## Background

Dealers in orchard and hill-farm machinery want a remote control all-terrain carrier. Their customers move crates, feed and fencing between narrow rows and along banks where a tractor doesn't fit and a driver would be at risk. The dealers repair what they sell, with ordinary workshop tools and stock bearings and seals.

## Goals

- Carry 660 kg, wherever the load lies between the axles.
- Take four 600 x 400 mm crates flat on the bed, behind sides at least 250 mm high, loaded from either end.
- Bear 1.5 kN from a boot heel or crate foot on the floor, and a 50 kg crate rested on the edge of an opened end.
- Reach 6 km/h on level grass. Fully loaded, stop, hold and restart on 15 degrees, and climb 5 degrees without a time limit.
- Turn round inside a 2.7 m circle on grass, fully loaded.
- Keep all wheels on the ground with one on a 150 mm stone.
- Clear 300 mm over the middle 600 mm of the track.
- Obey its operator from 150 m, stop within 1 s of losing the signal, and be stoppable by hand from either side.

## Constraints

- 200 a year.
- At most 2.2 m long, 1.7 m wide and 1.0 m high; 340 kg empty.
- Battery-electric, 48 V, 3 kW of drive power.
- Dealers stock the wheels: 4.00-12 lug tyres, 540 mm across, four M12 studs on a 100 mm circle, 60 mm pilot.
- Rain, mud and hosing down. Charging in closed sheds, with venting to IEC 62485.
- The maker cuts, bends, welds, machines and paints metal in house, and buys from foundries, forges, moulders, extruders, gear cutters, platers and electronics assemblers.

## Design

**What the ground and the load ask**

I size the drive for 1000 kg: 660 kg of payload and the 340 kg that the machine may weigh. My list of pieces adds up to 338 kg. On 15 degrees this mass pulls back with 1000 x 9.81 x sin 15 = 2.54 kN. Grass adds about 0.8 kN. At a tyre radius of 0.27 m, each side needs about 450 N m to restart.

The turning circle settles the steering. With all four wheels steered at a mean of 35 degrees and axles 1390 mm apart, the outer corner still sweeps a circle of about 3.9 m. Skid steering turns the machine about its own middle, so the corners at 975 and 715 mm sweep 2.42 m. The price is torque and side force, because loaded tyres are dragged sideways.

**Two side units and a box between them**

A rigid frame would lift a wheel off the ground when another climbs a 150 mm stone. I split the machine into two side units, each with two wheels, a motor, batteries and controls, and let both rock on one cross tube under the cargo box. If the box were fixed to one side unit, that stone would tip it 6.2 degrees. A balance bar under the floor turns the units opposite ways, so the box keeps their mean pitch and tips half as much. Each unit rocks 4 degrees either way before rubber buffers stop it. Together that gives 1390 x sin 8 = 193 mm of wheel height.

The widths add up simply: a bed 810 mm wide for two crates, a box 872 mm outside, 11 mm of slot on each side and two housings of 268 mm. That makes 1430 mm, or 1500 mm over the stop buttons.

The cross tube is 60 x 6 mm hardened, ground hollow shaft. Box and payload put 3.6 kN on each side. With the side unit's own weight, and the wheels 232 mm outboard of the boss's middle, the tube sees about 930 N m. Its section modulus is 12,500 mm³, so it works at 74 MPa. With the payload over the rear axle the links add 150 N m, and a spin at a side's full peak bends it sideways by 775 / 0.27 x 0.424 = 1220 N m. Together that makes 1630 N m and 130 MPa, where such steel yields above 300. It lies unwelded in two bored bosses, so a dealer can draw it out. Each side unit runs on it in two greased bronze bushes.

The balance bar's worst case is the whole payload over the rear axle: 660 x 9.81 x 695 / (2 x 637) = 3.5 kN in each link. The links lean as the units rock, so they push the bar's tips lengthwise too. The bar is an 8 mm S355 plate with a 25 mm square tube welded behind each arm. Beside its inner slots it bends at 3500 x 320 / 5700 = 196 MPa. A 2 g bump doubles that to 392, past the 355 of S355, so the plate must grow to about 12 mm, and the ball studs through it must be 4 mm longer.

**Turning motor speed into a loaded spin**

Four hub motors would share the 3 kW as 750 W each, and a wheel could then use only half of its side's torque. I estimate that a loaded spin puts 370 N m on the heavier wheel, where half a side gives 315. One 1500 W motor a side, geared to both wheels, lets either wheel take what it needs. Chains would do that too, but at 775 N m a 200 mm sprocket pulls 7.8 kN through mud.

So a spur stage of 27 to 122 teeth drives a line shaft, and a 15:1 worm gearbox sits at each wheel. The ratio is 67.8.

- Speed: 4700 / 67.8 = 69 rpm, or 7 km/h.
- Steady torque: 4.8 x 67.8 x 0.8 = 260 N m a side.
- Peak torque: 14.3 x 67.8 gives 775 N m running at 80% efficiency, and 630 N m as the worms break away at 65%.
- Worm sets: bought matched, rated 490 N m and 980 N m peak, so one wheel can take the whole side's peak.
- Holding brake: 16 x 67.8 = 1085 N m a side.

Hexagon half shafts between universal joints link the three gearboxes, so the welded frame need not hold them in line. The gearbox case needs an oil room around wheel and worm, with two crossing bores. At 800 a year that suits a sand casting in A356 round one core, with 1.5 degrees of draft. The hubs are sand cast in ductile iron and drawn onto a keyed taper, which a dealer can pull off again. Axles are 42CrMo4, turned and ground. Bearings, seals and O-rings are catalogue sizes.

**Thin metal that gets stepped on**

At 200 machines a year I want no press tools, so frame, box and gates are sawn tube and laser-cut sheet, bent on the brake, welded and powder coated. Each side frame hangs from an 80 x 40 mm beam in S355. A closed tube suits it, because the tyres stand 185 mm outboard of the beam and twist it.

The floor needs more than flat sheet. In S235 1.2 mm thick, the plastic moment is 235 x 1.2² / 4 = 85 N mm per mm, and a point load collapses that at 530 to 1060 N. A heel brings 1500. I fold four ribs, 15 mm high and 100 mm apart, into each half of the floor. One rib alone carries about 149 N m, and over 240 mm between members that is 4 x 149 / 0.24 = 2.5 kN. The ribs run from gate to gate, so crates slide along them and water drains out.

Both ends are drop gates in 40 x 20 mm tube. Two 5 mm cords hold each open gate level, and hang inside the corner posts when it is shut. A 50 kg crate on the gate's edge pulls about 500 N in each cord, which is rated 5 kN.

**Batteries, wires and stopping**

Each side has four sealed lithium iron phosphate blocks of 12.8 V and 45 Ah under a hinged lid, with a full-height partition between them and everything that switches. Four in series give 51 V, as lithium packs for 48 V machines do. All eight weigh 44 kg. Lead-acid blocks of the same size weigh 98 kg, and would bring the machine to about 392 kg. The lithium blocks cost more and need their own charger. It comes with the machine and stops at 56 V, under the 58 V of the fuses.

The blocks give off no gas as they charge. Slots behind the lid's lips let out what a failed cell gives off. I estimate 14 cm² of outlet, where the standard asks 12 for lead-acid blocks.

Both stop buttons and both ready relays lie in series in each side's coil supply. Either button, or a fault on either side, drops both contactors and sets both brakes. Motor leads go down through glands in the battery tray. One link cable crosses inside a cross member of the box, with slack where the side units rock.

**Building and reaching it**

The frames are welded first, then bosses and sleeves are bored in place, which needs a fixture for each weldment. Gearboxes and reducer are built on the bench. The reducer goes into its frame, then the half shafts in their guard tubes. Each guard slides back 125 mm, so the fitter can see the shaft enter its joint. Housing, electrics and batteries follow. Rubber strips are glued to the painted box and gates, then the side units slide onto the cross tube. Covers, wheels and the balance bar go on last. For service, one panel with nine screws opens each drive bay.

**Against the brief**

- Payload anywhere between the axles: missed. The cross tube holds at 130 MPa, but the balance bar needs its thicker plate, and I expect a few weld toes in the side frames to yield locally in the hardest loaded spins. Spins repeat and would crack them, so the tube walls at those joints must grow until they pass a fatigue sum, which adds mass. The stress at each toe and the wall that it asks for still have to be worked out.
- Crates and sides: met, 810 mm wide, 1750 mm long and 309 mm deep over the ribs, open at both ends.
- Floor: met in bending, with 2.5 kN on one rib and 4 x 400 / 0.812 = 2.0 kN on the middle of a cross member. Whether a heel flattens a rib's crest is to be tested.
- Crate on an opened end: to be tested.
- Speed: met, 7 km/h. There the motors push with 3000 x 0.8 / 1.96 = 1.2 kN, and grass asks 0.8.
- 15 degrees loaded: met for restarting, 450 of 630 N m, and for holding, 345 of 1085 N m. Stopping downhill is to be tested, also with the lithium blocks full or below freezing, as they may then refuse the current that the braking motors send back. If they do, each side needs a braking resistor.
- 5 degrees without limit: met on firm grass, about 225 of 260 N m, for as long as the batteries last. Soft ground is to be tested. On long, steeper hills the controllers slow down as the motors warm.
- Turning circle: 2.42 m. The loaded spin on grass is to be tested, as I estimate 580 of 630 N m. On dry concrete it will spin with about 470 kg and turn in arcs with more.
- 150 mm stone: met, 193 mm. The end stops are to be tested.
- Clearance: met, 349 mm over the middle 600 mm, and about 335 between the rear wheels with the side units at full rock. Beside the tyres the wheel plates come down to 160 mm.
- Radio range and signal loss: to be tested; the receiver is rated 200 m. A stop button on each side: met.
- Size: met, 1950 x 1500 x 832 mm.
- 48 V and 3 kW: met, two 48 V motors of 1500 W. Stock wheels: they fit, with 540 mm tyres, four M12 studs on 100 mm and a 60 mm pilot. With the payload over one axle each tyre there carries about 415 kg, and the dealers still have to confirm its load rating.
- Mass: missed until the frame joints are worked out. The pieces add up to about 338 kg against 340, which leaves 2 kg for thicker walls and the thicker bar. That may not be enough: a third millimetre in the two beams alone would add 5 kg.
- Mud and hosing: to be tested. Motors and brakes are sealed to IP65, and the drive bays drain at their open corners.
- Venting: to be tested.

One weak spot remains that the brief doesn't name. The bare 11 mm slot beside the box would pinch a finger as the units rock. I estimate that the housings lean about 10 mm into it in a 2 g bump. So hollow rubber strips, 8 mm thick, line the box's top rails, its corner posts and the edges of the gates, and leave 3 mm. Those on the rails are 40 mm high, because the housings' ends sink 9 mm below the rails at full rock. Flattened, a strip is still 2 mm thick, where the bump leaves 1. A full load at rest leans the housings about half as far, 5 mm, so they already press the strips by 2 mm and rub on them as the units rock. At full rock the lid hinges may then catch the strips' top edges. So the slot must widen, or the side frames stiffen, until hinges and flattened strips have room. The strips have to be tested for wear and grip under full load, at full rock, in such a bump, and in a loaded spin, which may widen the gap.

The model that follows doesn't yet have the thicker frame joints, the thicker balance bar or that room beside the strips. No machine should be released before they are in, and before joints, strips and lithium blocks are proven.

design.py (build123d, millimetres) builds the pieces and their assembly, and ends with product, the parts list, where each made piece names the folder of its shop programs. Its other words: bodies: what moves as one, the first standing still; joins: how the copies of a body hold; joints: a tree, each at 0 in the pose drawn; stops: copies that meet at the end of a range; loops: pins that close a linkage; couples: gears, screws, belts and cables; rolls: how it runs on the floor; cables: drawn only; order: each copy with the way it comes from, and how far; show: about six seconds of the product at work; along: threaded on before the wire is fixed; slings: cloth or cord fast to two bodies; carries: the load of its use; yearly: how many are made in a year; spec: the ratings, loads, sizes and flows of such a product; drives: what moves each axis; tools: tool points with their payload. Part 1 of 5:

FILE: design.py
"""Radio-controlled all-terrain carrier: a cargo box between two battery-driven side units. x is forward, y left, z up."""

import math
from collections import defaultdict, namedtuple

from build123d import *


Cut = namedtuple("Cut", "w h wall length start end", defaults=(0, 0))  # a sawn box tube and the mitres of its ends
Bearing = namedtuple("Bearing", "bore outside width")
Gear = namedtuple("Gear", "module teeth")
Recess = namedtuple("Recess", "boss outside depth")  # a ring-shaped pocket round a boss
LEFT, RIGHT = 1, -1
BOTH = (1, -1)

# Axes
AXLE_X, WHEEL_Y, TYRE_R = 695, 655, 270
WORM_CENTRES = 90
LINE_Y, LINE_Z = 560, TYRE_R + WORM_CENTRES
PIVOT_Z, ROCK = 418.5, 4  # the levelling pivot, and how far each side unit rocks on it either way

# Stock
THIN, SHEET, PLATE, THICK = 1, 1.5, 4, 5
CLEAR = {3: 3.4, 4: 4.5, 5: 5.5, 6: 6.6, 8: 9, 10: 11}
TAP_DRILL = {5: 4.2, 6: 5, 8: 6.8, 10: 8.5}
PITCH = {3: 0.5, 4: 0.7, 5: 0.8, 6: 1, 8: 1.25, 10: 1.5, 12: 1.75}
CLINCH = {4: (5.4, 7.9, 2), 5: (6.4, 8.7, 2), 6: (8.7, 11, 4)}  # shank, body and height of a clinch nut
RIVET_NUT_D, RIVET_NUT_L, RIVET_HEAD, RIVET_HEAD_D = 9, 14, 0.5, 10.4  # M6
STANDOFF_D, STANDOFF_H = 4.2, 8
GROMMET_LIP = 1.5
EDGE_BREAK = 0.2  # by hand, on the cut edges that a hand meets on pieces too large to tumble

# Housing
INNER_Y, OUTER_Y = 447, 715
MID_Y, HOUSING_W = (INNER_Y + OUTER_Y) / 2, OUTER_Y - INNER_Y
END_X, SLOPE_X = 975, 676
TOP_Z, END_TOP_Z, END_FOOT_Z, SKIRT_Z = 830, 773, 483, 516
ARCH = [(443, SKIRT_Z), (568, 582), (820, 582), (940, END_FOOT_Z)]
NOTCH_X, NOTCH_Z = 362, 598
HATCH_X, HATCH_FLANGE, BEND_RELIEF = 346, 7, 2  # each wall is folded in along the hatch
CAP_LINE = [(END_X, END_FOOT_Z), (END_X, END_TOP_Z), (SLOPE_X, TOP_Z), (HATCH_X, TOP_Z)]
CONTROLS_X, GAUGE_Z, STOP_Z, SELECTOR_Z = 203, 757, 688, 631
GAUGE_CUT, CONTROL_HOLE = (58.5, 28.5), 22.3  # IEC 60947-5-1 mounting hole
WALL_TIE_X, WALL_TIE_FOOT, WALL_TIE_H = 737, 60, 80  # a tie between the walls over each wheel stands on an outrigger of the frame
AERIAL_AT, AERIAL_L, AERIAL_THREAD = (48, 36), 170, 6  # on a wall tie's foot
FLOAT = 3.5  # each fixing of the housing may miss its place on the frame by so much, any way
NUT_STRIP, STRIP_T = (20, 156, 2), 3
VENT, VENT_Z, VENT_PITCH, OUTER_VENTS, INNER_VENTS = (48, 8), 820.5, 57, range(-5, 3), range(-2, 3)  # slots behind the lid's lips, over the batteries

# Lid
LID_X, LID_LIP_Z, LID_GAP, LID_OPEN = 356, 813, 2, 105
FOAM_T, FOAM_GAP, HATCH_SEAL_W = 2, 1.4, 5
LID_Y, LID_TOP_Z = HOUSING_W / 2 + LID_GAP + THIN, TOP_Z + FOAM_GAP + THIN
LID_LINE = [(LID_Y, LID_LIP_Z), (LID_Y, LID_TOP_Z), (-LID_Y, LID_TOP_Z), (-LID_Y, LID_LIP_Z)]
HINGE_X, HINGE_Z, HINGE_OUT, HINGE_L = 240, 809, 3.5, 75
HINGE_RIVETS, RIVET_D = [(-12, k * 26) for k in (-1, 0, 1)], 3  # from the knuckle, up and along
STAY_Y, STAY_Z, STAY_D, STAY_HOLE = 697, 815, 3, 3.4  # a cord from each bulkhead to a lug under the lid
STAY_LUG, STAY_LUG_X, STAY_EYE = (16, 18, 2), 326, 12
LATCH_X, LATCH_Z = 264, 790
LATCH_PIVOT, LATCH_PIN, LATCH_BAR = (0, 9), (-12, 6.5), (26, 6)  # along the wall and out from it

# Drive cover
COVER_T, COVER_GAP, COVER_FOOT_X, COVER_FOOT_Z = 1.5, 1, 407, 263
POST_X = 313
COVER_TOP_SCREWS, COVER_TOP_Z = (-POST_X, 0, POST_X), 559
COVER_MID_Z = 425
COVER_LOW_SCREWS, COVER_LOW_Z = (-365, -131, 131, 365), 292
COVER_SCREWS = [*((x, COVER_TOP_Z) for x in COVER_TOP_SCREWS), *((s * POST_X, COVER_MID_Z) for s in BOTH), *((x, COVER_LOW_Z) for x in COVER_LOW_SCREWS)]
SOCKET_AT, SOCKET_D = (367, 347), 16  # GX16 charging socket

# Cargo box
BED_X, BED_Y = 875, 405
BOX_LOW_Z, BOX_TOP_Z, CLEARANCE = 370, 775, 352
FLOOR_Z, FLOOR_T = 450, 1.2  # just over the pivot tube
FLOOR_PLAY = 0.3  # between each of its two halves and a pivot post
RIBS, RIB_PITCH, RIB_H, RIB_SLOPE, RIB_BEND_R = 4, 100, 15, 25, 15  # folded into each half from gate to gate
RIB_FLAT = RIB_PITCH / 2 - RIB_H / math.tan(math.radians(RIB_SLOPE))  # of a crest, and of a valley
BOX_TUBE = 30
BOX_IN_Y = BED_Y + THIN
BOX_MID_Y, BOX_OUT_Y = BOX_IN_Y + BOX_TUBE / 2, BOX_IN_Y + BOX_TUBE
FLOOR_W = BOX_IN_Y - FLOOR_PLAY  # of one half
CORNER_X = BED_X - BOX_TUBE / 2
PIVOT_POST = Cut(100, BOX_TUBE, 2, BOX_TOP_Z - BOX_TUBE - CLEARANCE)
BOX_RAIL = Cut(FLOOR_Z - BOX_LOW_Z, BOX_TUBE, 1.2, BED_X - PIVOT_POST.w / 2)
BOX_TOP_RAIL = Cut(BOX_TUBE, BOX_TUBE, 1.2, 2 * BED_X)
BOX_POST = Cut(BOX_TUBE, BOX_TUBE, 1.2, BOX_TOP_Z - BOX_TUBE - FLOOR_Z)
CORNER_POST = BOX_POST._replace(wall=1.5)  # a channel that is open toward the gate
END_MEMBER = BOX_RAIL._replace(length=2 * BOX_IN_Y)
CROSS_MEMBER = Cut(40, 20, 1.2, 2 * BOX_IN_Y)
CROSS_X = {1: (90, 345, 600), -1: (150, 410)}  # ahead of the middle and behind it; the first one ahead is the link cable's conduit
CONDUIT_X, CONDUIT_Z, CONDUIT_D, DRAIN_D = CROSS_X[1][0], FLOOR_Z - CROSS_MEMBER.w / 2, 14, 10

# Gates
GATE_LOW_Z, GATE_TOP_Z, GATE_W, GATE_T, GATE_GAP = 385, 773, 40, 20, 1
SKIN_Z = (GATE_LOW_Z + GATE_W - 10, GATE_TOP_Z - 3)  # it laps the lower rail
GATE_X = BED_X + GATE_GAP + THIN + GATE_T / 2
GATE_RAIL = Cut(GATE_W, GATE_T, 1.2, 2 * BOX_OUT_Y - GATE_W, -45, 45)
GATE_STILE = GATE_RAIL._replace(length=GATE_TOP_Z - GATE_LOW_Z - GATE_W)
GATE_UPRIGHT = Cut(GATE_W, GATE_T, 1.2, GATE_STILE.length - GATE_W)
BARREL_X, BARREL_Y, BARREL_Z, BARREL_D, BARREL_L = 883, 208, 378, 12, 35
GATE_OPEN, LEVER_OPEN, LOOP_OPEN = 90, 90, 120
GATE_STAY_D, GATE_STAY_HOLE, GATE_STAY_Z = 5, 5.5, 725  # a cord in each corner post holds the open gate level
GATE_LUG, GATE_EYE, GATE_EYE_Z, GATE_LUG_SLOT = (36, 19, 3), 12, 640, (10, 44)  # on each stile, through a slot in the skin
CLAMP_X, GATE_FOAM = 822, (6, 1.5)
CLAMP_PIVOT, CLAMP_PIN, CLAMP_BAR = (0, 21), (-28, 22), (66, 9)  # toward the gate and up from the rail; shut, the handle is 8 degrees past centre

# Strips that keep fingers out of the slot between box and housing: length, width and chambers
SLOT_STRIP_T, RAIL_STRIP, END_STRIP = 8, (2 * (BED_X - 20), 40, 3), (GATE_TOP_Z - FLOOR_Z, 18, 1)  # 1 clear of the lid's hinges at full rock, until a load leans the housings in

# Welds that are left proud
STITCH_L, STITCH_LEG, STITCH_IN = 25, 4, 30  # three to each side of a gate's pane, the outer ones so far from its corners
LEG_SEAM_L, LEG_SEAM_Z = 135, 305  # along each leg on its wheel plate
SEAM_W, SEAM_H, MITRE_SEAM_L, BUTT_SEAM_L = 6, 1, 50, 34
TACK_D, SIDE_TACKS = 8, 7

# Wheels: 4.00-12 lug tyre on a 2.50 x 12 rim, four M12 studs
TREAD_HALF, CROWN_R, LUGS = 49, 257, 14
SEAT_R, FLANGE_R, WELL_R, RIM_HALF, RIM_T = 152.5, 170, 126, 32, 2.5
DISC_Z, DISC_T = 13, 3.5  # the disc's mounting face, outboard of the tyre's middle
STUD_R, PILOT_D, NUT_SEAT_D = 50, 60, 16  # the nuts sit in 60 degree cones
VALVE_AT, VALVE_WAY = (145, 0, 16), (-3, 0, 2.6)
WHEEL_TURN = {1: (45, 205, 13), -1: (261, 3, 0)}  # angles of studs, valve and tread, front and rear, seen from the right

# Side frame
FRAME_Y, FRAME_OUT_Y, FRAME_TOP_Z = 450, 713, 605
LEG, CAGE = 40, 30
LEG_X = 60  # each upright from the axle
BEAM = Cut(80, LEG, 2, 2 * (AXLE_X + LEG_X + LEG / 2))
BEAM_Y, BEAM_OUT_Y, BEAM_LOW_Z = FRAME_Y + LEG / 2, FRAME_Y + LEG, FRAME_TOP_Z - BEAM.w
BEAM_CAP_T, BEAM_DRAIN_D = 2, 6
LONG_LEG_Z, SHORT_LEG_Z = 165, 230
LONG_LEG = Cut(LEG, LEG, 3, BEAM_LOW_Z - LONG_LEG_Z)
SHORT_LEG = Cut(LEG, LEG, 2, BEAM_LOW_Z - SHORT_LEG_Z, 45)
BRACE_Z, BRACE_SLOPE = 408, 30
BRACE = Cut(LEG, LEG, 1.5, (BEAM_LOW_Z - BRACE_Z) / math.sin(math.radians(BRACE_SLOPE)), BRACE_SLOPE, BRACE_SLOPE - 90)
WHEEL_PLATE, PLATE_WINDOW, WINDOW_UP = (240, 220), (72, 68), 48  # the window lies between the legs, behind the cargo box
CAGE_IN_Y, CAGE_OUT_Y = FRAME_Y + CAGE / 2, FRAME_OUT_Y - CAGE / 2
SILL_Z, TRAY_X = 287, 355  # the sills lie lower than the reducer
SILL_LOW_Z, SILL_TOP_Z = SILL_Z - CAGE / 2, SILL_Z + CAGE / 2
SILL = Cut(CAGE, CAGE, 1.5, 790)
SILL_TIE = Cut(CAGE, CAGE, 1.5, CAGE_OUT_Y - CAGE_IN_Y - CAGE)
OUTER_POST = Cut(CAGE, CAGE, 1.2, BEAM_LOW_Z - SILL_TOP_Z)
INNER_POST = Cut(LEG, BEAM.h, 2, OUTER_POST.length)  # its walls stand under both walls of the beam
TOP_RAIL = Cut(CAGE, BEAM.w, 1.5, 2 * TRAY_X)
TOP_TIE = Cut(BEAM.w, CAGE, 1.5, FRAME_OUT_Y - CAGE - BEAM_OUT_Y)
TIE_X = 338  # under the feet of the housing
HANGER_W, HANGER_LAP, INNER_HANGER_Y = 110, 22, 460
STRUT_FOOT, STRUT_HEAD = Vector(AXLE_X - LEG_X - LEG / 2, BEAM_Y, 470), Vector(TIE_X + CAGE / 2, 662, 584)  # from long leg to the top tie's stiff upper corner
STRUT_MITRE = (STRUT_FOOT - STRUT_HEAD).get_angle(Vector(1, 0, 0))
SIDE_STRUT = Cut(25, 25, 2, (STRUT_FOOT - STRUT_HEAD).length, STRUT_MITRE, STRUT_MITRE)
OUTRIGGER, OUTRIGGER_X = Cut(CAGE, CAGE, 1.2, 256), AXLE_X + LEG_X
BRACKET_HALF, BRACKET_LOW, BRACKET_TOP, GUSSET_Y, GUSSET_W = 64, 90, 239, 54, 36  # the reducer's bracket, from the line shaft

# Drive bay: it is open at its outer corners, where it drains
SPLASH_X, SPLASH_W = SILL.length / 2, 2 * (LINE_Y - BEAM_OUT_Y)  # a wall at each end, behind the tyre
SPLASH_LINE = [(SPLASH_X - CAGE / 2, SILL_TOP_Z), (SPLASH_X, SILL_TOP_Z), (SPLASH_X, BEAM_LOW_Z), (TIE_X, BEAM_LOW_Z)]
SKID_L, SKID_T, SKID_SCREW_X, GREASE_HOLE_D = 440, 3, (-195, 0, 195), 24  # a plate under the reducer
SKID_SCREWS = [(x, y) for x in SKID_SCREW_X for y in (CAGE_IN_Y, CAGE_OUT_Y)]

# Levelling pivot
PIVOT_D, PIVOT_WALL = 60, 6  # ground hollow shaft, h7
WELD_PLAY = 0.3  # of a hole that a tube is welded into
BOSS_D, BOSS_WALL, BOSS_BORE, BOSS_L, BOSS_LEAD_IN, BOSS_SCREW_L = 75, 8, PIVOT_D + 0.14, BOX_TUBE + 5, 0.8, 10
BOSS_RELIEF_D, BOSS_RELIEF_L = PIVOT_D + 0.8, 10  # what is left of the bore lets the loaded tube slope by 0.33 degree
END_FLOAT, PIVOT_SHIM = 0.5, 2  # the shims, picked from 0 to 4, take up the scatter of the welded box's width
BUSH_D, BUSH_L, BUSH_FLANGE_D, BUSH_FLANGE, BUSH_PLAY = 65, 40, 74, 3, 0.2  # pressing closes a bush by 0.06
SLEEVE_D, SLEEVE_WALL, SLEEVE_L, NIPPLE_AT = 73, 4.5, 240, 185
SLEEVE_Y = BOX_IN_Y + BOSS_L + END_FLOAT + BUSH_FLANGE
PIVOT_SHIM_Y = SLEEVE_Y + SLEEVE_L + BUSH_FLANGE + END_FLOAT
COLLAR_Y, COLLAR_D, COLLAR_L, COLLAR_BOLT, COLLAR_FLAT = PIVOT_SHIM_Y + PIVOT_SHIM, 76, 19, 8, 36
COLLAR_BOLT_Y, PIVOT_END_Y = COLLAR_Y + 8, COLLAR_Y + COLLAR_L
STOP_CHANNEL = Cut(44, CAGE, 4, FRAME_Y - BED_Y)
BUFFER_D = 30
# The buffer's outer edge meets the box rail at the end of the travel.
BUFFER_H = round(PIVOT_Z - (PIVOT_Z - BOX_LOW_Z) / math.cos(math.radians(ROCK)) - (POST_X + BUFFER_D / 2) * math.tan(math.radians(ROCK)) - SILL_TOP_Z, 1)

# Balance bar: under the rear of the floor it turns the side units opposite ways, so the box keeps their mean pitch and stands on all four wheels
BALL_D, BALL_OUT, BALL_THREAD, BALL_STUD_L, LINK_L = 22, 18, 12, 24, 80  # BALL_OUT: from a ball's middle to the collar of its stud
LUG_FACE_X = -(AXLE_X - LEG_X + LEG / 2)
LINK_X, LINK_Y, LINK_TOP_Z = LUG_FACE_X + BALL_OUT, 380, 358
LINK_LUG_T, LINK_LUG_H, LINK_LUG_TOP_Z, LINK_EYE_R, LINK_HOLE_D = 8, 68, 308, 16, 12.5
CARRIER = Cut(BOX_RAIL.w, 40, 2, 2 * BOX_IN_Y)
CARRIER_FACE_X, BALANCE_Z = LUG_FACE_X - 2, FLOOR_Z - CARRIER.w / 2
BAR_X, BAR_T, BAR_UP, BAR_DOWN = LINK_X + BALL_OUT, 8, 30, 38
BAR_DROP = BALANCE_Z - LINK_TOP_Z
BAR_SLOTS = [(120, 140, 20), (270, 140, 20)]  # on the line from the pin to each eye: how far out, length and width
STIFFENER, STIFFENER_AT = Cut(25, 25, 1.5, 338), 16  # behind each arm, over its slots, from so far off the pin
STIFFENER_CAP_T, STIFFENER_DRAIN_D = 2, 4
BALANCE_PIN_D, PIN_COLLAR_D, PIN_COLLAR_L, PIN_THREAD = 25, 40, 5, 10
BAR_BOSS_D, BAR_BOSS_WALL, BAR_BOSS_L = 38, 6, 45
BAR_BUSH, BAR_BUSH_FLANGE_D, BAR_BUSH_WALL = Bearing(BALANCE_PIN_D, 28, 16.5), 35, 1.5  # ISO 3547
BAR_BOSS_X, BAR_WASHER = CARRIER_FACE_X + PIN_COLLAR_L + BAR_BUSH_WALL + END_FLOAT / 2, (11, 34, 3)  # DIN 440
JOURNAL_L = BAR_BOSS_L + 2 * BAR_BUSH_WALL + END_FLOAT

# Bearings and seals
WORM_BEARING, REDUCER_BEARING = Bearing(17, 47, 15.25), Bearing(25, 47, 12)  # 30303, 6005
INNER_BEARING, OUTER_BEARING = Bearing(30, 62, 16), Bearing(35, 72, 17)  # 6206, 6207
AXLE_SEAL, WORM_SEAL, REDUCER_SEAL = Bearing(35, 55, 8), Bearing(17, 35, 7), Bearing(25, 35, 7)
SEAT_K6, SEAT_N7 = 0.005, 0.01  # on the radius: a bearing's seat on a shaft is over size, and in a housing under size
TIGHT, SLIDING, LEAD_IN = 0.025, 0.02, 0.5  # on a shaft's radius: over size under a gear, under size in a hub; the chamfer at a mouth
CAP_D, CAP_T, CAP_SPIGOT, CAP_NOSE, CAP_BOLT_R = 74, 7, 4, 14, 30
CAP_BOLTS = [(a * CAP_BOLT_R / math.sqrt(2), b * CAP_BOLT_R / math.sqrt(2)) for a in BOTH for b in BOTH]
SEAL_DEPTH = 1.5  # of a cap's seal behind the spigot's end
SHIM = 0.5  # behind an outer ring; picked from 0.1 to 1 so that the shaft floats 0.05
CAP_O_RING, COVER_O_RING = (44, 1.5), (160, 3)  # bore and cord
CAP_GROOVE, COVER_GROOVE = (-2.7, 2, 1.2), (10, 3.6, 2.35)  # start, width and depth: both cords are squeezed 20%
RING_LEAD_IN, RING_LEAD_ANGLE = 1.5, 30  # of the case's mouth, which is 1.8 wider than the cover's O-ring
GUARD_D, GUARD_WALL, GUARD_GAP, GUARD_RING = 40, 1.5, 4.5, Bearing(35, 48, 6)  # a guard is pushed into a foam ring on the gearbox's cap
GUARD_IN, GUARD_TRAVEL = 125, 125  # how far it stands into the drive bay, and how far it is drawn back to bare the universal joint
GUARD_HOLE_D, CLIP_W, CLIP_T = 48, 9, 0.7  # its grommet in the splash wall, and the hose clip that bears on this
DOWEL_PIN, PLATE_PIN_HOLE = (8, 12), 8.2  # two spring pins locate each gearbox; in the frame's plates the coat takes the 0.2

# Wheel gearbox: Z runs outboard from the wheel plate and X up
MOUNT_Y = BEAM_OUT_Y + THICK
WORM_Z = LINE_Y - MOUNT_Y
WORM_WHEEL, WHEEL_FACE, WHEEL_D, WHEEL_RIM_R, WHEEL_WEB = Gear(4.8, 30), 30, 156, 58, 8
WORM_STARTS, WORM_PITCH_D, WORM_LENGTH, WORM_NECK_D, FLANK = 2, 36, 66, 23, 20
WORM_LEAD = WORM_STARTS * math.pi * WORM_WHEEL.module
WORM_D, WORM_ROOT_D, TIP_CLEARANCE = WORM_PITCH_D + 2 * WORM_WHEEL.module, WORM_PITCH_D - 2.4 * WORM_WHEEL.module, 0.2 * WORM_WHEEL.module
CENTRE_R, CENTRE_DEPTH = 2, 3.46  # 60 degree centre holes of the shafts
JOINT_Z, DRUM_R, ROOM_R, ROOM_Z, DRUM_Z, NOSE_R, NOSE_Z, DRAFT = 6, 88, 81, 84, 92, 44, 135, 1.5
DRUM_ROUND, NOSE_FILLET = 5, 10
BARREL_R, BARREL_WAIST_R, BARREL_HALF, BARREL_ROOM_R, BARREL_SEAT = 39, 32, 76, 26, 24
LUG_R, LUG_W, LUG_ANGLES = 98, 20, (18, -18, 90, -90, 162, -162)
COVER_SCREW_R, COVER_SCREW_ANGLES, COVER_LUG_W = 94, (-45, 135), 14
COVER_SPIGOT_D, COVER_SPIGOT, CASE_COVER_D, COVER_BOSS_D = 166, 10, 216, 76
COVER_RECESS = Recess(COVER_BOSS_D + 2, 152, COVER_SPIGOT)
PLUG_D, PLUG_PITCH, PLUG_L, PLUG_BOSS_R = 10, 1, 8, 10
BREATHER_X, DRAIN_X, LEVEL_BELOW_WORM = WORM_CENTRES + BARREL_R - 1, -(DRUM_R + 7), 10
INNER_BEARING_Z, OUTER_BEARING_Z = 7, 107
AXLE_COLLAR_D, COLLAR_Z, WORM_WHEEL_BORE, WHEEL_BOSS_D = 43, 84, 35, 55
HUB_FACE_Z = WHEEL_Y + DISC_Z - MOUNT_Y
HUB_DRUM_D, HUB_DRUM_L, HUB_DRUM_WALL, HUB_RIB = 164, 36, 4, 7  # a shallow groove sets off a rib round the drum's edge
HUB_Z, HUB_END_Z, HUB_FLANGE, HUB_BOSS_D, HUB_TAPER = HUB_FACE_Z - HUB_DRUM_L, HUB_FACE_Z + 10, 8, 58, 1 / 10
WASHER_T, WASHER_D, CASTLE_H, CASTLE_SLOT_Z = 6, 50, 22, 16  # DIN 6340 and DIN 935, M20
AXLE_THREAD, AXLE_PITCH, AXLE_END_Z = 20, 1.5, HUB_END_Z + WASHER_T + CASTLE_H + 3
SPLIT_PIN_Z, SPLIT_PIN_D = HUB_END_Z + WASHER_T + CASTLE_SLOT_Z + 3, 4
WHEEL_KEY, HUB_KEY, GEAR_KEY, MOTOR_KEY = (10, 8, 56), (8, 7, 36), (8, 7, 18), (6, 6, 28)  # DIN 6885: width, height, length
KEY_DEPTH = {10: 5, 8: 4, 6: 3.5}  # of the keyseat in the shaft
WHEEL_KEY_Z, HUB_KEY_Z, HUB_KEY_D, STUD_SEAT_D = COLLAR_Z - 30, HUB_Z + 22, 33, 12.5  # the hub's key lies parallel to the axis, as on a plain shaft of HUB_KEY_D

# Line shaft and central reducer: Z runs forward from the bracket and X up
HEX, HEX_PLAY, HEX_TIP_D, PLUNGE = 14, 0.15, 10, 4  # each half shaft is pinned at the reducer, and ends so far short of its socket's floor at the wheel
CARDAN_D, CARDAN_L, CARDAN_BORE, CARDAN_BORE_L = 32, 86, 16, 26  # DIN 808
TAIL_AT, TAIL_L, TAIL_PIN_AT, TAIL_PIN_D = CAP_T + CAP_NOSE + 2, 24, 12, 6  # a shaft's end for a universal joint, from the face under its cap
REDUCER_X = 60
PINION, SPUR_GEAR, SPUR_FACE = Gear(1.25, 27), Gear(1.25, 122), 16
SPUR_CENTRES = PINION.module * (PINION.teeth + SPUR_GEAR.teeth) / 2
SPUR_R, SPUR_ROOM_R, PINION_ROOM_R = 83.5, 79, 30
SPUR_WALL, SPUR_ROOM = 16, 26
SPUR_CASE_T = SPUR_WALL + SPUR_ROOM
MOTOR_Z = SPUR_CASE_T + SPUR_WALL
SPUR_Z = SPUR_WALL + (SPUR_ROOM - SPUR_FACE) / 2
SEAL_TRACK, SHAFT_COLLAR_D = 7, 35
GEAR_BORE, GEAR_HOLES = 30, [(12, 55, 25), (6, 31, 16)]  # two rings of lightening holes: count, radius and diameter
CASE_RECESS = Recess(76, 148, 10)
SPUR_SCREWS = [(-72, 47), (-72, -47), (35, 79), (35, -79)]
SPUR_DOWELS, DOWEL_D, DOWEL_TIGHT_D = [(82, 44), (82, -44)], 6, 5.98
DOWEL_SLOT = (7, DOWEL_D + 0.02)  # in the cover, for the second dowel; it points at the first
SPUR_MOUNTS, SPUR_PINS = [(106, 42), (106, -42), (138, 20), (138, -20)], [(124, 33), (124, -33)]
MOTOR_SIZE, MOTOR_FLANGE, MOTOR_L, MOTOR_SPIGOT_D, MOTOR_SHAFT, MOTOR_BOLT = 110, 12, 186, 95, (19, 40), 46  # 110 frame, 130 bolt circle
MOTOR_BOLTS = [(SPUR_CENTRES + a * MOTOR_BOLT, b * MOTOR_BOLT) for a in (-1, 1) for b in BOTH]
PINION_Z, PINION_L, PINION_FACE, PINION_HUB_D, PINION_SCREW_Z = MOTOR_Z - MOTOR_SHAFT[1], 36, 21, 30, 29
BRAKE_D, BRAKE_L, BRAKE_BOLT_R, BRAKE_GRIP = 130, 54, 45, 42
RATIO = WORM_WHEEL.teeth / WORM_STARTS * SPUR_GEAR.teeth / PINION.teeth
MOTOR_TOP_RPM, MOTOR_NM, MOTOR_PEAK_NM = 4700, 4.8, 14.3  # full torque up to 3000 rpm, and full power from there to 7 km/h
EFFICIENCY = 0.8  # running; 0.65 as the worms break away

# Battery compartment
TRAY_T = 1.2
TRAY_Z = FRAME_TOP_Z + TRAY_T
BULKHEAD_X, BULKHEAD_FOOT_X = 353, 326
BULKHEAD_LINE = [(BULKHEAD_FOOT_X, TRAY_Z), (BULKHEAD_X, TRAY_Z), (BULKHEAD_X, TOP_Z - THIN)]
HOUSING_SCREW_Y, FOOT_HOLE_D, FOOT_STRIP = 66, RIVET_HEAD_D + 2 * FLOAT, (20, 170)
PARTITION_X, PARTITION_FOAM, PARTITION_GAP = 148, (9, 5), 3.4  # foam tape shuts its gaps to tray and lid
PARTITION_TOP_Z = TOP_Z + FOAM_GAP - PARTITION_GAP
PARTITION_LINE = [(PARTITION_X + 2 * THIN + PARTITION_FOAM[0], PARTITION_TOP_Z), (PARTITION_X, PARTITION_TOP_Z), (PARTITION_X, TRAY_Z + PARTITION_GAP)]
BLOCK, POST_AT, POST_H = (224, 121, 175), 88, 14  # a 6-EVF-45 case, each size within 2
HANDLE_AT, HANDLE_H = 48, 30
PACK_X, BLOCK_GAP, FENCE_W, FENCE_PLAY = -89, 10, 4, 0.5
BLOCK_PITCH = [side + BLOCK_GAP for side in BLOCK[:2]]
LEAD_Z, LEAD_D, LEAD_HOLE = TRAY_Z + BLOCK[2] + POST_H - 4, 9, 14  # the battery leads, and their holes in the partition
PAD, PAD_AT = (60, 60, 15), (60, 50)  # foam between the blocks: beside the tie rod, and above the tray
BLOCK_X = [PACK_X + e * BLOCK_PITCH[0] / 2 for e in BOTH]
CLAMP_BAR_SIZE = (30, 150)
CONTROLLER_AT, CONTROLLER, CONTROLLER_HOLES = (273, 587), (90, 180, 52), [(a * 20, b * 83) for a in BOTH for b in BOTH]
CONTACTOR_AT, CONTACTOR_HOLES = (183, 532), [(0, 29), (0, -29)]
GLANDS, GLAND_THREAD, GLAND_HEX, GLAND_H, GLAND_TAIL = {"power": (176, 594), "signal": (176, 646)}, 32, 36, 24, 8
GLAND_WAYS = {  # x, y and the cable's diameter
    "power": {"U": (2.5, -4.5, 7), "V": (-5, 0, 7), "W": (2.5, 4.5, 7)},
    "signal": {"link": (-6.5, 0, 6), "Hall": (7, 0, 5), "brake": (0.5, 0, 4), "plus": (-1, -7, 3), "minus": (-1, 7, 3)},
}
GEAR_Z, GEAR_Y, GEAR_PITCH, CHARGE_FUSE_Z = 752, 92, 60, 688  # board, fuses and receiver on the front bulkhead
COAX_Y, COAX_Z, COAX_D, COAX_HOLE = 462, 812, 2, 6  # the aerials' leads through partition and bulkheads
BOARD, BOARD_T = (116, 84), 1.6
BOARD_HOLES = [(a * (BOARD[0] / 2 - 5), b * (BOARD[1] / 2 - 5)) for a in BOTH for b in BOTH]
PLUGS = {  # the middle of each socket on the board
    "supply": (-34, 33), "selector": (-17, 33), "gauge": (-2, 33), "stop": (15, 33), "receiver": (33, 33),
    "contactor": (-35, -33), "brake": (-20, -33), "controller": (0, -33), "link": (27, -33),
}


# ---------------------------------------------------------------- shapes that many pieces share

UP = (Align.CENTER, Align.CENTER, Align.MIN)
DOWN = (Align.CENTER, Align.CENTER, Align.MAX)


def polar(radius, angle):
    return radius * math.cos(math.radians(angle)), radius * math.sin(math.radians(angle))


def reflected(half):
    """A whole outline from its half at x > 0."""
    return [*half, *((-x, y) for x, y in reversed(half))]


def box_tube(cut, holes=()):
    """A sawn tube along Z. holes: (point on the face, way in, diameter, depth)."""
    over = cut.w * 2
    with BuildPart() as tube:
        with BuildSketch(Plane.XY.offset(-over)):
            RectangleRounded(cut.w, cut.h, 2 * cut.wall)
            RectangleRounded(cut.w - 2 * cut.wall, cut.h - 2 * cut.wall, cut.wall, mode=Mode.SUBTRACT)
        extrude(amount=cut.length + 2 * over)
        split(bisect_by=Plane.XY.rotated((0, -cut.start, 0)))
        split(bisect_by=Plane((0, 0, cut.length), z_dir=Plane.XY.rotated((0, -cut.end, 0)).z_dir), keep=Keep.BOTTOM)
        for point, way, d, depth in holes:
            with Locations(Plane(point, z_dir=way)):
                Cylinder(d / 2, depth, align=UP, mode=Mode.SUBTRACT)
    return tube.part


def open_tube(cut, holes=()):
    """A sawn tube whose first end stays open, with the edges there rounded off."""
    with BuildPart() as tube:
        add(box_tube(cut, holes))
        fillet(tube.faces().sort_by(Axis.Z)[0].edges(), EDGE_BREAK)
    return tube.part


def channel(cut, hole):
    """A sawn channel along Z, its back on XZ and open toward +Y. hole: (point on the back, way in, diameter, depth)."""
    point, way, d, depth = hole
    with BuildPart() as bar:
        with BuildSketch():
            Rectangle(cut.w, cut.h, align=(Align.CENTER, Align.MIN))
            with Locations((0, cut.wall)):
                Rectangle(cut.w - 2 * cut.wall, cut.h, align=(Align.CENTER, Align.MIN), mode=Mode.SUBTRACT)
        extrude(amount=cut.length)
        with Locations(Plane(point, z_dir=way)):
            Cylinder(d / 2, depth, align=UP, mode=Mode.SUBTRACT)
    return bar.part


def band(line, thickness, radius):
    """The section of a bent sheet: line is its outside, run anticlockwise, and radius that of the corners there."""
    with BuildSketch() as section:
        with BuildLine():
            FilletPolyline(*line, radius=radius)
            offset(amount=thickness, side=Side.LEFT)
        make_face()
    return section.sketch


def rim_edges(plate):
    """The outline of a flat piece, on both of its faces."""
    skins = plate.faces().sort_by(Axis.Z)
    return skins[0].outer_wire().edges() + skins[-1].outer_wire().edges()


def bent_strip(line, thickness, width, holes=()):
    """A strip bent to a line in XZ, with an inside radius of one thickness. holes: (point on the outside, way in, diameter)."""
    section = Plane.XZ * band(line, thickness, 2 * thickness)
    with BuildPart() as strip:
        extrude(section, amount=width / 2, both=True)
        for point, way, d in holes:
            with Locations(Plane(point, z_dir=way)):
                Cylinder(d / 2, thickness, align=UP, mode=Mode.SUBTRACT)
    return strip.part


def turned(profile):
    """A round piece about Z from its outline of (radius, z)."""
    with BuildPart() as piece:
        with BuildSketch(Plane.XZ):
            Polygon(*profile, align=None)
        revolve(axis=Axis.Z)
    return piece.part


def ring_profile(outside, bore, length, lead=LEAD_IN):
    """The outline of a plain ring, with a lead-in at both mouths."""
    r, big = bore / 2, outside / 2
    return [(r + lead, 0), (big, 0), (big, length), (r + lead, length), (r, length - lead), (r, lead)]


def seat_bore(d, low, high):
    """What a through bore takes away, with a lead-in at both mouths."""
    r = d / 2
    return turned([(0, low), (r + LEAD_IN, low), (r, low + LEAD_IN), (r, high - LEAD_IN), (r + LEAD_IN, high), (0, high)])


def wire_loop(side_view, half_width, stub, d):
    """A latch's wire loop: two legs that follow side_view (x, z) from the lever's pin to the cross bar, with stubs turned in."""
    (x, z), leg = side_view[0], [(x, half_width, z) for x, z in side_view]
    with BuildPart() as loop:
        with BuildLine() as path:
            FilletPolyline((x, stub, z), *leg, *((a, -b, c) for a, b, c in reversed(leg)), (x, -stub, z), radius=0.8 * d)
        with BuildSketch(Plane((x, stub, z), z_dir=(0, 1, 0))):
            Circle(d / 2)
        sweep(path=path.wire())
    return loop.part


# ---------------------------------------------------------------- housings, lids and drive covers

def housing_wall(outer):
    """A side wall of the housing, folded in along the hatch; the outer one has the notch for the drive cover and the holes for the controls.

    What a failed cell gives off leaves by the slots and the gaps behind both lips of the lid, 14 cm2 where IEC 62485 asks 12 for lead-acid blocks; air comes in by the slits beside the tray.
    """
    foot, fold_z = [(NOTCH_X, NOTCH_Z), (NOTCH_X, SKIRT_Z), *ARCH] if outer else [(NOTCH_X, NOTCH_Z), *ARCH[1:]], TOP_Z - 2 * THIN  # the inner wall has no skirt
    relief = [(HATCH_X, TOP_Z), (HATCH_X, fold_z - BEND_RELIEF), (HATCH_X - BEND_RELIEF, fold_z - BEND_RELIEF), (HATCH_X - BEND_RELIEF, fold_z)]
    fold = Plane.YZ * band([(fold_z - 1, 0), (TOP_Z, 0), (TOP_Z, HATCH_FLANGE)], THIN, 2 * THIN)
    with BuildPart() as wall:
        with BuildSketch() as outline:
            Polygon(*reflected([*foot, *CAP_LINE[:3], *relief]), align=None)
            fillet(outline.vertices().filter_by(lambda v: v.Y >= END_TOP_Z and abs(v.X) > HATCH_X + 1), 2 * THIN)
            with Locations(*((k * VENT_PITCH, VENT_Z) for k in (OUTER_VENTS if outer else INNER_VENTS))):
                SlotOverall(*VENT, mode=Mode.SUBTRACT)
            if outer:
                with Locations((CONTROLS_X, GAUGE_Z)):
                    Rectangle(*GAUGE_CUT, mode=Mode.SUBTRACT)
                with Locations((CONTROLS_X, STOP_Z), (CONTROLS_X, SELECTOR_Z)):
                    Circle(CONTROL_HOLE / 2, mode=Mode.SUBTRACT)
            else:
                with Locations(*((e * HINGE_X + along, HINGE_Z + up) for e in BOTH for up, along in HINGE_RIVETS)):
                    Circle(RIVET_D / 2 + 0.1, mode=Mode.SUBTRACT)
        extrude(amount=THIN)
        chamfer(rim_edges(wall).filter_by(lambda edge: edge.center().Y < END_TOP_Z or abs(edge.center().X) > HATCH_X + 1), EDGE_BREAK)
        extrude(fold, amount=HATCH_X - BEND_RELIEF, both=True)
        chamfer(wall.edges().filter_by(Axis.X).group_by(Axis.Z)[-1], EDGE_BREAK)
    return wall.part


def make_left_wall():
    return housing_wall(outer=True)


def make_right_wall():
    return mirror(housing_wall(outer=True), about=Plane.YZ)


def make_inner_wall():
    return housing_wall(outer=False)


def make_end_cap():
    """End face, slope and top of the housing as far as the hatch, welded between the walls."""
    with BuildPart() as cap:
        add(bent_strip(CAP_LINE, THIN, HOUSING_W - 2 * THIN))
        across = cap.edges().filter_by(Axis.Y)
        chamfer(across.group_by(Axis.Z)[0] + across.group_by(Axis.X)[0], EDGE_BREAK)
    return cap.part


def make_lid():
    with BuildPart() as lid:
        add(bent_strip(LID_LINE, THIN, 2 * LID_X))
        ends, lips = lid.faces().filter_by(Plane.XZ).edges(), lid.edges().group_by(Axis.Z)[0]
        chamfer((ends + lips).filter_by(lambda edge: edge.length > 1.1 * THIN), EDGE_BREAK)
    return lid.part


def make_lid_seal():
    """Foam tape across each end of the hatch, drawn as thick as it is before the lid squeezes it"""
    with BuildPart() as tape:
        Box(LID_X - HATCH_X - 1, HOUSING_W - 2 * THIN, FOAM_T, align=UP)
    return tape.part


def make_hatch_seal():
    """Foam tape on each long flange of the hatch from one lid seal to the other, under the lid's stiff folds, where it keeps the latches taut"""
    with BuildPart() as tape:
        Box(2 * HATCH_X + 1, HATCH_SEAL_W, FOAM_T, align=UP)
    return tape.part


WALL_TIE_LINE = [(-WALL_TIE_FOOT, 0), (0, 0), (0, WALL_TIE_H)]
WALL_TIE_HOLES = [
    *(((WALL_TIE_X - OUTRIGGER_X, s * HOUSING_SCREW_Y, 0), (0, 0, 1), 6 + 2 * FLOAT) for s in BOTH),
    *(((-AERIAL_AT[0], s * AERIAL_AT[1], 0), (0, 0, 1), CLEAR[AERIAL_THREAD]) for s in BOTH),
]


def make_wall_tie():
    """Welded between the walls over a wheel: it steadies their free edges and carries the housing's end"""
    return bent_strip(WALL_TIE_LINE, THIN, HOUSING_W - 2 * THIN, WALL_TIE_HOLES)


def make_nut_strip():
    """Lies loose on a wall tie's foot, so that its two nuts find the outrigger's screws, and clamps the foot"""
    length, width, thickness = NUT_STRIP
    return strip((length, width), [(0, s * HOUSING_SCREW_Y) for s in BOTH], CLINCH[6][0], thickness)


def make_stay_lug():
    """Welded under the lid; Y points down from it"""
    width, height, thickness = STAY_LUG
    with BuildPart() as lug:
        with BuildSketch() as outline:
            Rectangle(width, height, align=(Align.CENTER, Align.MIN))
            fillet(outline.vertices().group_by(Axis.Y)[-1], 6)
            with Locations((0, STAY_EYE)):
                Circle(STAY_HOLE / 2, mode=Mode.SUBTRACT)
        extrude(amount=thickness)
    return lug.part


def make_lid_stay():
    """A cord knotted behind the bulkhead and the lug. It hangs in a bight, and comes taut when the lid is open"""
    eye_z, reach, bend, start, end = LID_TOP_Z - THIN - STAY_EYE, STAY_Y - INNER_Y + HINGE_OUT, 5, BULKHEAD_X, STAY_LUG_X - STAY_LUG[2]
    opened, across = Vector(reach, eye_z - HINGE_Z).rotate(Axis.Z, LID_OPEN), BULKHEAD_X - THIN - STAY_LUG_X
    taut = math.hypot((opened - Vector(reach, STAY_Z - HINGE_Z)).length, across)
    low = round((STAY_Z + eye_z + across - taut - (8 - 2 * math.pi) * bend) / 2)
    with BuildPart() as cord:
        with BuildLine(Plane.XZ) as path:
            FilletPolyline((start, STAY_Z), (start - 8, STAY_Z), (start - 8, low), (end + 9, low), (end + 9, eye_z), (end, eye_z), radius=bend)
        with BuildSketch(Plane((start, 0, STAY_Z), z_dir=(1, 0, 0))):
            Circle(STAY_D / 2)
        sweep(path=path.wire())
        with Locations(Plane((start, 0, STAY_Z), z_dir=(1, 0, 0)), Plane((end, 0, eye_z), z_dir=(-1, 0, 0))):
            Cylinder(1.3 * STAY_D, 2 * STAY_D, align=UP)
    return cord.part


def make_drive_cover():
    shoulder_z, side_x = SKIRT_Z - COVER_GAP, NOTCH_X - COVER_GAP
    with BuildPart() as cover:
        with BuildSketch() as outline:
            Polygon(*reflected([(COVER_FOOT_X, COVER_FOOT_Z), (ARCH[0][0], shoulder_z), (side_x, shoulder_z), (side_x, NOTCH_Z - COVER_GAP)]), align=None)
            fillet(outline.vertices(), 2)
            with Locations(*COVER_SCREWS):
                Circle(CLEAR[6] / 2, mode=Mode.SUBTRACT)
            with Locations(SOCKET_AT):
                Circle(SOCKET_D / 2 + 0.15, mode=Mode.SUBTRACT)
        extrude(amount=COVER_T)
        chamfer(rim_edges(cover), EDGE_BREAK)
    return cover.part


def hinge_leaf(reach, knuckles):
    """A leaf of the lid's butt hinge: Z points out of the wall, X up, and the pin lies along Y."""
    fifth = HINGE_L / 5
    with BuildPart() as leaf:
        with Locations((math.copysign(abs(reach) / 2 + 2, reach), 0, 0 if reach < 0 else 0.3)):
            Box(abs(reach) - 4, HINGE_L, LID_GAP - (0 if reach < 0 else 0.3), align=UP)
        with Locations(*((math.copysign(up, reach), along) for up, along in HINGE_RIVETS)):
            Hole(RIVET_D / 2 + 0.1)
        for k in knuckles:
            with Locations((0, k * fifth, HINGE_OUT)):
                Cylinder(3, fifth - 0.3, rotation=(90, 0, 0))
            with Locations((math.copysign(2.2, reach), k * fifth, 0.3)):
                Box(4.4, fifth - 0.3, LID_GAP - 0.3, align=UP)
        with Locations((0, 0, HINGE_OUT)):
            Cylinder(1.5 if reach < 0 else 1.55, HINGE_L - 0.3, rotation=(90, 0, 0), mode=Mode.ADD if reach < 0 else Mode.SUBTRACT)
    return leaf.part


def make_hinge_fixed_leaf():
    return hinge_leaf(-19, (-2, 0, 2))


def make_hinge_lid_leaf():
    return hinge_leaf(19, (-1, 1))


def latch_base(outline, foot, pivot, cheek, pin_d):
    """A toggle latch's base: a foot (from, to, width), a lug of this outline, and the lever's pin through it."""
    with BuildPart() as base:
        with Locations(((foot[0] + foot[1]) / 2, 0, 0)):
            Box(foot[1] - foot[0], foot[2], SHEET, align=UP)
        with BuildSketch(Plane.XZ):
            Polygon(*outline, align=None)
        extrude(amount=cheek - SHEET - 0.2, both=True)
        with Locations((pivot[0], 0, pivot[1])):
            Cylinder(pin_d / 2, 2 * cheek, rotation=(90, 0, 0))
    return base.part


def make_latch_base():
    return latch_base([(-4, 0), (4, 0), (2.2, 10.8), (-2.2, 10.8)], (-36, 5, 16), LATCH_PIVOT, 11, 3)


def make_latch_lever():
    """A pressed channel with a round finger end."""
    with BuildPart() as lever:
        with BuildSketch(Plane.XZ):
            Polygon((3.5, 6), (3.5, 12), (1, 14), (-38, 12), (-51, 13.5), (-51, 12), (-38, 5), (-17, SHEET), (-8, SHEET), align=None)
        extrude(amount=11, both=True)
        with BuildSketch():
            with Locations((-10, 0)):
                SlotOverall(82, 22.2)
        extrude(amount=15, mode=Mode.INTERSECT)
        with BuildSketch(Plane.XZ):
            Polygon((5, 0), (5, 12.6), (1, 12.6), (-38, 10.6), (-44, 11), (-44, 0), align=None)
        extrude(amount=11 - SHEET, both=True, mode=Mode.SUBTRACT)
        with Locations(*((x, 0, z) for x, z in (LATCH_PIVOT, LATCH_PIN))):
            Cylinder(1.55, 24, rotation=(90, 0, 0), mode=Mode.SUBTRACT)
    return lever.part


def make_latch_loop():
    return wire_loop([LATCH_PIN, LATCH_BAR], 15, 8.5, 3)


def make_latch_keeper():
    """The hook on the lid's lip, drawn in the latch's coordinates. It is welded on against the loop with the lid's foam squeezed."""
    (x, z), face = LATCH_BAR, LID_GAP + THIN
    with BuildPart() as keeper:
        with BuildSketch(Plane.XZ):
            Polygon((x + 14, face), (x + 14, face + 1.3), (x - 1.5, face + 1.3), (x - 1.5, z + 0.7),
                    (x + 0.8, z + 3), (x - 0.1, z + 3.9), (x - 2.8, z + 1.2), (x - 2.8, face), align=None)
        extrude(amount=10, both=True)
    return keeper.part


# ---------------------------------------------------------------- cargo box and gates

BOX_RAIL_HOLES = [
    ((-BOX_RAIL.w / 2, 0, POST_X - PIVOT_POST.w / 2), (1, 0, 0), DRAIN_D, 4),  # a drain
    ((CONDUIT_Z - BOX_LOW_Z - BOX_RAIL.w / 2, -BOX_TUBE / 2, CONDUIT_X - PIVOT_POST.w / 2), (0, 1, 0), CONDUIT_D, BOX_TUBE),  # cable way
]
PIVOT_POST_HOLE = ((0, -BOX_TUBE / 2, PIVOT_Z - CLEARANCE), (0, 1, 0), BOSS_D + WELD_PLAY, BOX_TUBE)

CORNER_POST_HOLE = ((0, 0, GATE_STAY_Z - FLOOR_Z), (0, 1, 0), GATE_STAY_HOLE, CORNER_POST.wall)


def make_box_rail():
    return box_tube(BOX_RAIL, BOX_RAIL_HOLES)


def make_box_top_rail():
    return box_tube(BOX_TOP_RAIL)


def make_box_post():
    return box_tube(BOX_POST)


def make_corner_post():
    """The gate's stay hangs inside it."""
    return channel(CORNER_POST, CORNER_POST_HOLE)


def make_pivot_post():
    return open_tube(PIVOT_POST, [PIVOT_POST_HOLE])


def make_end_member():
    return box_tube(END_MEMBER)


def make_cross_member():
    return box_tube(CROSS_MEMBER)


def panel(length, width, thickness, slots=()):
    """slots: (middle, size)."""
    with BuildPart() as sheet:
        with BuildSketch():
            RectangleRounded(length, width, 2)
            for middle, size in slots:
                with Locations(middle):
                    RectangleRounded(*size, 2, mode=Mode.SUBTRACT)
        extrude(amount=thickness)
    return sheet.part


RIB_LINE = reflected([((RIB_FLAT - RIB_PITCH) / 2, 0), (-RIB_FLAT / 2, RIB_H)])
FLOOR_LINE = [(-FLOOR_W / 2, 0), *((x + (k - (RIBS - 1) / 2) * RIB_PITCH, z) for k in range(RIBS) for x, z in RIB_LINE), (FLOOR_W / 2, 0)]  # the underside


def make_floor():
    """One half of the floor. Its ribs run along Y and carry the load from member to member; its valleys drain at the gates"""
    radii = [RIB_BEND_R if z == RIB_H else RIB_BEND_R + FLOOR_T for _, z in FLOOR_LINE[1:-1]]
    section = Plane.XZ * band(FLOOR_LINE, FLOOR_T, radii)
    with BuildPart() as sheet:
        extrude(section, amount=BED_X, both=True)
        chamfer(sheet.faces().filter_by(Plane.XZ).edges().filter_by(lambda edge: edge.length > 1.1 * FLOOR_T), EDGE_BREAK)
    return sheet.part


def make_side_sheet():
    with BuildPart() as sheet:
        add(panel(2 * BED_X, BOX_TOP_Z - FLOOR_Z - FLOOR_T, THIN))
        chamfer(rim_edges(sheet), EDGE_BREAK)
    return sheet.part


def make_gate_rail():
    return box_tube(GATE_RAIL)


def make_gate_stile():
    return box_tube(GATE_STILE)


def make_gate_upright():
    return box_tube(GATE_UPRIGHT)


def make_gate_skin():
    slots = [((s * BOX_MID_Y, GATE_EYE_Z - sum(SKIN_Z) / 2), GATE_LUG_SLOT) for s in BOTH]
    with BuildPart() as skin:
        add(panel(2 * BOX_OUT_Y - 6, SKIN_Z[1] - SKIN_Z[0], THIN, slots))
        chamfer(rim_edges(skin), EDGE_BREAK)
    return skin.part


def make_gate_lug():
    """Welded along a stile; Y points away from it, into the corner post"""
    foot, height, thickness = GATE_LUG
    with BuildPart() as lug:
        with BuildSketch() as outline:
            Polygon(*reflected([(foot / 2, 0), (foot / 4, height)]), align=None)
            fillet(outline.vertices().group_by(Axis.Y)[-1], 6)
            with Locations((0, GATE_EYE)):
                Circle(GATE_STAY_HOLE / 2, mode=Mode.SUBTRACT)
        extrude(amount=thickness)
    return lug.part


def make_gate_stay():
    """A cord knotted behind the corner post's web and the gate's lug. It hangs in a bight inside the post, and comes taut when the gate is level"""
    bend, side, web_x, eye_x = 4, GATE_LUG[2] / 2, BED_X - CORNER_POST.h, GATE_X - GATE_T / 2 - GATE_EYE
    opened = Vector(eye_x - BARREL_X, GATE_EYE_Z - BARREL_Z).rotate(Axis.Z, -GATE_OPEN)
    taut, leg_x, leg_y = (opened - Vector(web_x - BARREL_X, GATE_STAY_Z - BARREL_Z)).length, web_x + 7, -side - 5
    across = math.hypot(eye_x - leg_x, leg_y) + leg_x - web_x + side - leg_y
    low = round((GATE_STAY_Z + GATE_EYE_Z + across - taut - (8 - 2 * math.pi) * bend) / 2)
    start, end = (web_x, 0, GATE_STAY_Z), (eye_x, side, GATE_EYE_Z)
    with BuildPart() as cord:
        with BuildLine() as path:
            FilletPolyline(start, (leg_x, 0, GATE_STAY_Z), (leg_x, 0, low), (eye_x, leg_y, low), (eye_x, leg_y, GATE_EYE_Z), end, radius=bend)
        with BuildSketch(Plane(start, z_dir=(1, 0, 0))):
            Circle(GATE_STAY_D / 2)
        sweep(path=path.wire())
        with Locations(Plane(start, z_dir=(-1, 0, 0)), Plane(end, z_dir=(0, 1, 0))):
            Cylinder(1.2 * GATE_STAY_D, 1.5 * GATE_STAY_D, align=UP)
    return cord.part


def make_gate_seal():
    """Foam tape up the gate's skin, drawn as thick as it is before the clamp draws it against side sheet and corner post"""
    with BuildPart() as tape:
        Box(BOX_POST.length, *GATE_FOAM, align=UP)
    return tape.part


def slot_strip(length, width, chambers):
    """A soft hollow strip along X, with its back at z = 0"""
    pitch = (width - THIN) / chambers
    with BuildPart() as profile:
        with BuildSketch(Plane.YZ):
            Rectangle(width, SLOT_STRIP_T, align=(Align.CENTER, Align.MIN))
            with Locations(*(((k - (chambers - 1) / 2) * pitch, SLOT_STRIP_T / 2) for k in range(chambers))):
                Rectangle(pitch - THIN, SLOT_STRIP_T - 2 * THIN, mode=Mode.SUBTRACT)
        extrude(amount=length / 2, both=True)
    return profile.part


def fillet_weld(length):
    """A bead in the corner between XZ and YZ."""
    with BuildPart() as bead:
        Cylinder(STITCH_LEG, length - 2 * STITCH_LEG)
        with Locations(*((0, 0, s * (length / 2 - STITCH_LEG)) for s in BOTH)):
            Sphere(STITCH_LEG)
        Box(2 * STITCH_LEG, 2 * STITCH_LEG, 2 * length, align=(Align.MIN, Align.MIN, Align.CENTER), mode=Mode.INTERSECT)
    return bead.part


def seam_weld(length):
    """A low bead on a flat joint that runs along X."""
    with BuildPart() as bead:
        with BuildSketch():
            SlotOverall(length, SEAM_W)
        extrude(amount=SEAM_H, taper=60)
    return bead.part


def make_tack_weld():
    with BuildPart() as bead:
        Cone(TACK_D / 2, TACK_D / 4, SEAM_H, align=UP)
    return bead.part


def barrel_half(pad, with_pin):
    """Half of a weld-on barrel hinge along Z; its welding pad reaches so far toward +X."""
    with BuildPart() as half:
        with BuildSketch(Plane.XY.offset(0.2)):
            Circle(BARREL_D / 2)
            Polygon((0, -5), (pad, -2), (pad, 2), (0, 5), align=None)
        extrude(amount=BARREL_L)
        with Locations((0, 0, 0.2)):
            if with_pin:
                Cylinder(3.5, 22, align=DOWN)
            else:
                Cylinder(3.6, 23, align=UP, mode=Mode.SUBTRACT)
    return half.part


def make_gate_hinge_pin():
    return barrel_half(BARREL_X - BED_X, with_pin=True)


def make_gate_hinge_socket():
    return barrel_half(GATE_LOW_Z - BARREL_Z, with_pin=False)


def make_clamp_base():
    return latch_base([(-36, 0), (7, 0), (7, 25), (3, 28), (-4, 27), (-18, 11), (-36, 8)], (-40, 8, 24), CLAMP_PIVOT, 9, 5)


def make_clamp_handle():
    """A channel over the base that runs out into a flat grip."""
    with BuildPart() as handle:
        with BuildSketch(Plane.XZ) as side:
            Polygon((5, 16), (5, 31), (-40, 26), (-75, 22), (-108, 13), (-107, 8), (-74, 15), (-46, 14), (-36, 8), (-34, 13), (-14, 14), align=None)
            fillet(side.vertices().filter_by(lambda v: v.X < -60), 2)
        extrude(amount=9, both=True)
        with BuildSketch(Plane.XZ):
            Polygon((9, 0), (9, 33), (-2, 33), (-2, 28.7), (-40, 24.5), (-46, 14), (-46, 0), align=None)
        extrude(amount=9 - SHEET, both=True, mode=Mode.SUBTRACT)
        with Locations(*((x, 0, z) for x, z in (CLAMP_PIVOT, CLAMP_PIN))):
            Cylinder(2.55, 20, rotation=(90, 0, 0), mode=Mode.SUBTRACT)
    return handle.part


def make_clamp_loop():
    return wire_loop([CLAMP_PIN, (14, 29), CLAMP_BAR], 13.5, 1, 5)


def make_clamp_hook():
    """The hook on the gate's top rail, drawn in the clamp's coordinates. It is welded on against the loop with the gate's foam squeezed."""
    (x, z), face = CLAMP_BAR, GATE_TOP_Z - BOX_TOP_Z
    with BuildPart() as hook:
        with BuildSketch(Plane.XZ):
            Polygon((x + 6, face), (x + 6, face + 3), (x - 2.5, face + 3), (x - 2.5, z + 1), (x + 1.5, z + 6.5), (x - 1, z + 8.5), (x - 5.5, z + 2), (x - 5.5, face), align=None)
        extrude(amount=8, both=True)
    return hook.part


# ---------------------------------------------------------------- wheels, bought with tyre and valve fitted

def tyre_carcass():
    """The tyre's open section from bead to bead, with a rib that guards each sidewall."""
    with BuildPart() as carcass:
        with BuildSketch(Plane.XZ):
            with BuildLine():
                for s in BOTH:
                    def side(*points):
                        return [(r, s * z) for r, z in points]

                    Polyline(*side((249, 0), (247, 17), (238, 33), (209, 45), (186, 39), (172, 25),
                                   (SEAT_R, 22), (SEAT_R, RIM_HALF - 2), (SEAT_R + 2, RIM_HALF), (FLANGE_R - 3, RIM_HALF)))
                    ThreePointArc(*side((FLANGE_R - 3, RIM_HALF), (184, 46), (205, 52)))
                    Polyline(*side((205, 52), (206.5, 54.5), (209.5, 54.5), (211, 52)))
                    ThreePointArc(*side((211, 52), (229, 48), (244, 38)))
                ThreePointArc((244, 38), (CROWN_R, 0), (244, -38))
            make_face()
        revolve(axis=Axis.Z)
    return carcass.part


def tyre_lug(side):
    """A bar of the chevron from the middle of the tread to one shoulder, where it is split."""
    plan = [(-36, -7), (-20, -10), (6, 26), (13, 60), (-13, 60), (-17, 34), (-42, 3)]
    with BuildPart() as lug:
        with BuildSketch(Plane.XZ.rotated((0, 0, -30))):
            with BuildLine():
                for s in BOTH:
                    Polyline((CROWN_R, s * TREAD_HALF), (226, s * (TREAD_HALF + 4)), (217, s * 47), (240, s * 36))
                ThreePointArc((CROWN_R, -TREAD_HALF), (TYRE_R, 0), (CROWN_R, TREAD_HALF))
                ThreePointArc((240, -36), (CROWN_R - 4, 0), (240, 36))
            make_face()
        revolve(axis=Axis.Z, revolution_arc=60)
        with BuildSketch(Plane.YZ.offset(200)):
            Polygon(*((u, side * v) for u, v in plan[::side]), align=None)
        extrude(amount=80, mode=Mode.INTERSECT)
        with Locations((239, 0, side * (TREAD_HALF + 3))):
            Box(24, 9, 9, mode=Mode.SUBTRACT)
    return lug.part


def make_tyre():
    carcass, lugs = tyre_carcass(), {side: tyre_lug(side) for side in BOTH}
    with BuildPart() as tyre:
        add([carcass, turned([(CROWN_R - 3, -5), (CROWN_R + 3, -3), (CROWN_R + 3, 3), (CROWN_R - 3, 5)])])  # a low rib links the lugs
        for side in BOTH:
            add([lugs[side].transformed(rotate=(0, 0, (k + (1 - side) / 4) * 360 / LUGS)) for k in range(LUGS)])
    return tyre.part


def make_rim():
    half = [(WELL_R + RIM_T, 8), (SEAT_R - 12, 14), (SEAT_R, 19), (SEAT_R, RIM_HALF), (FLANGE_R - 4, RIM_HALF), (FLANGE_R + 1, RIM_HALF + 8)]
    section = Plane.XZ * band([*((r, -z) for r, z in reversed(half)), *half], RIM_T, 3)
    with BuildPart() as rim:
        revolve(section, axis=Axis.Z)
        with Locations(Plane(VALVE_AT, z_dir=VALVE_WAY)):
            Cylinder(4.5, 16, mode=Mode.SUBTRACT)
    return rim.part
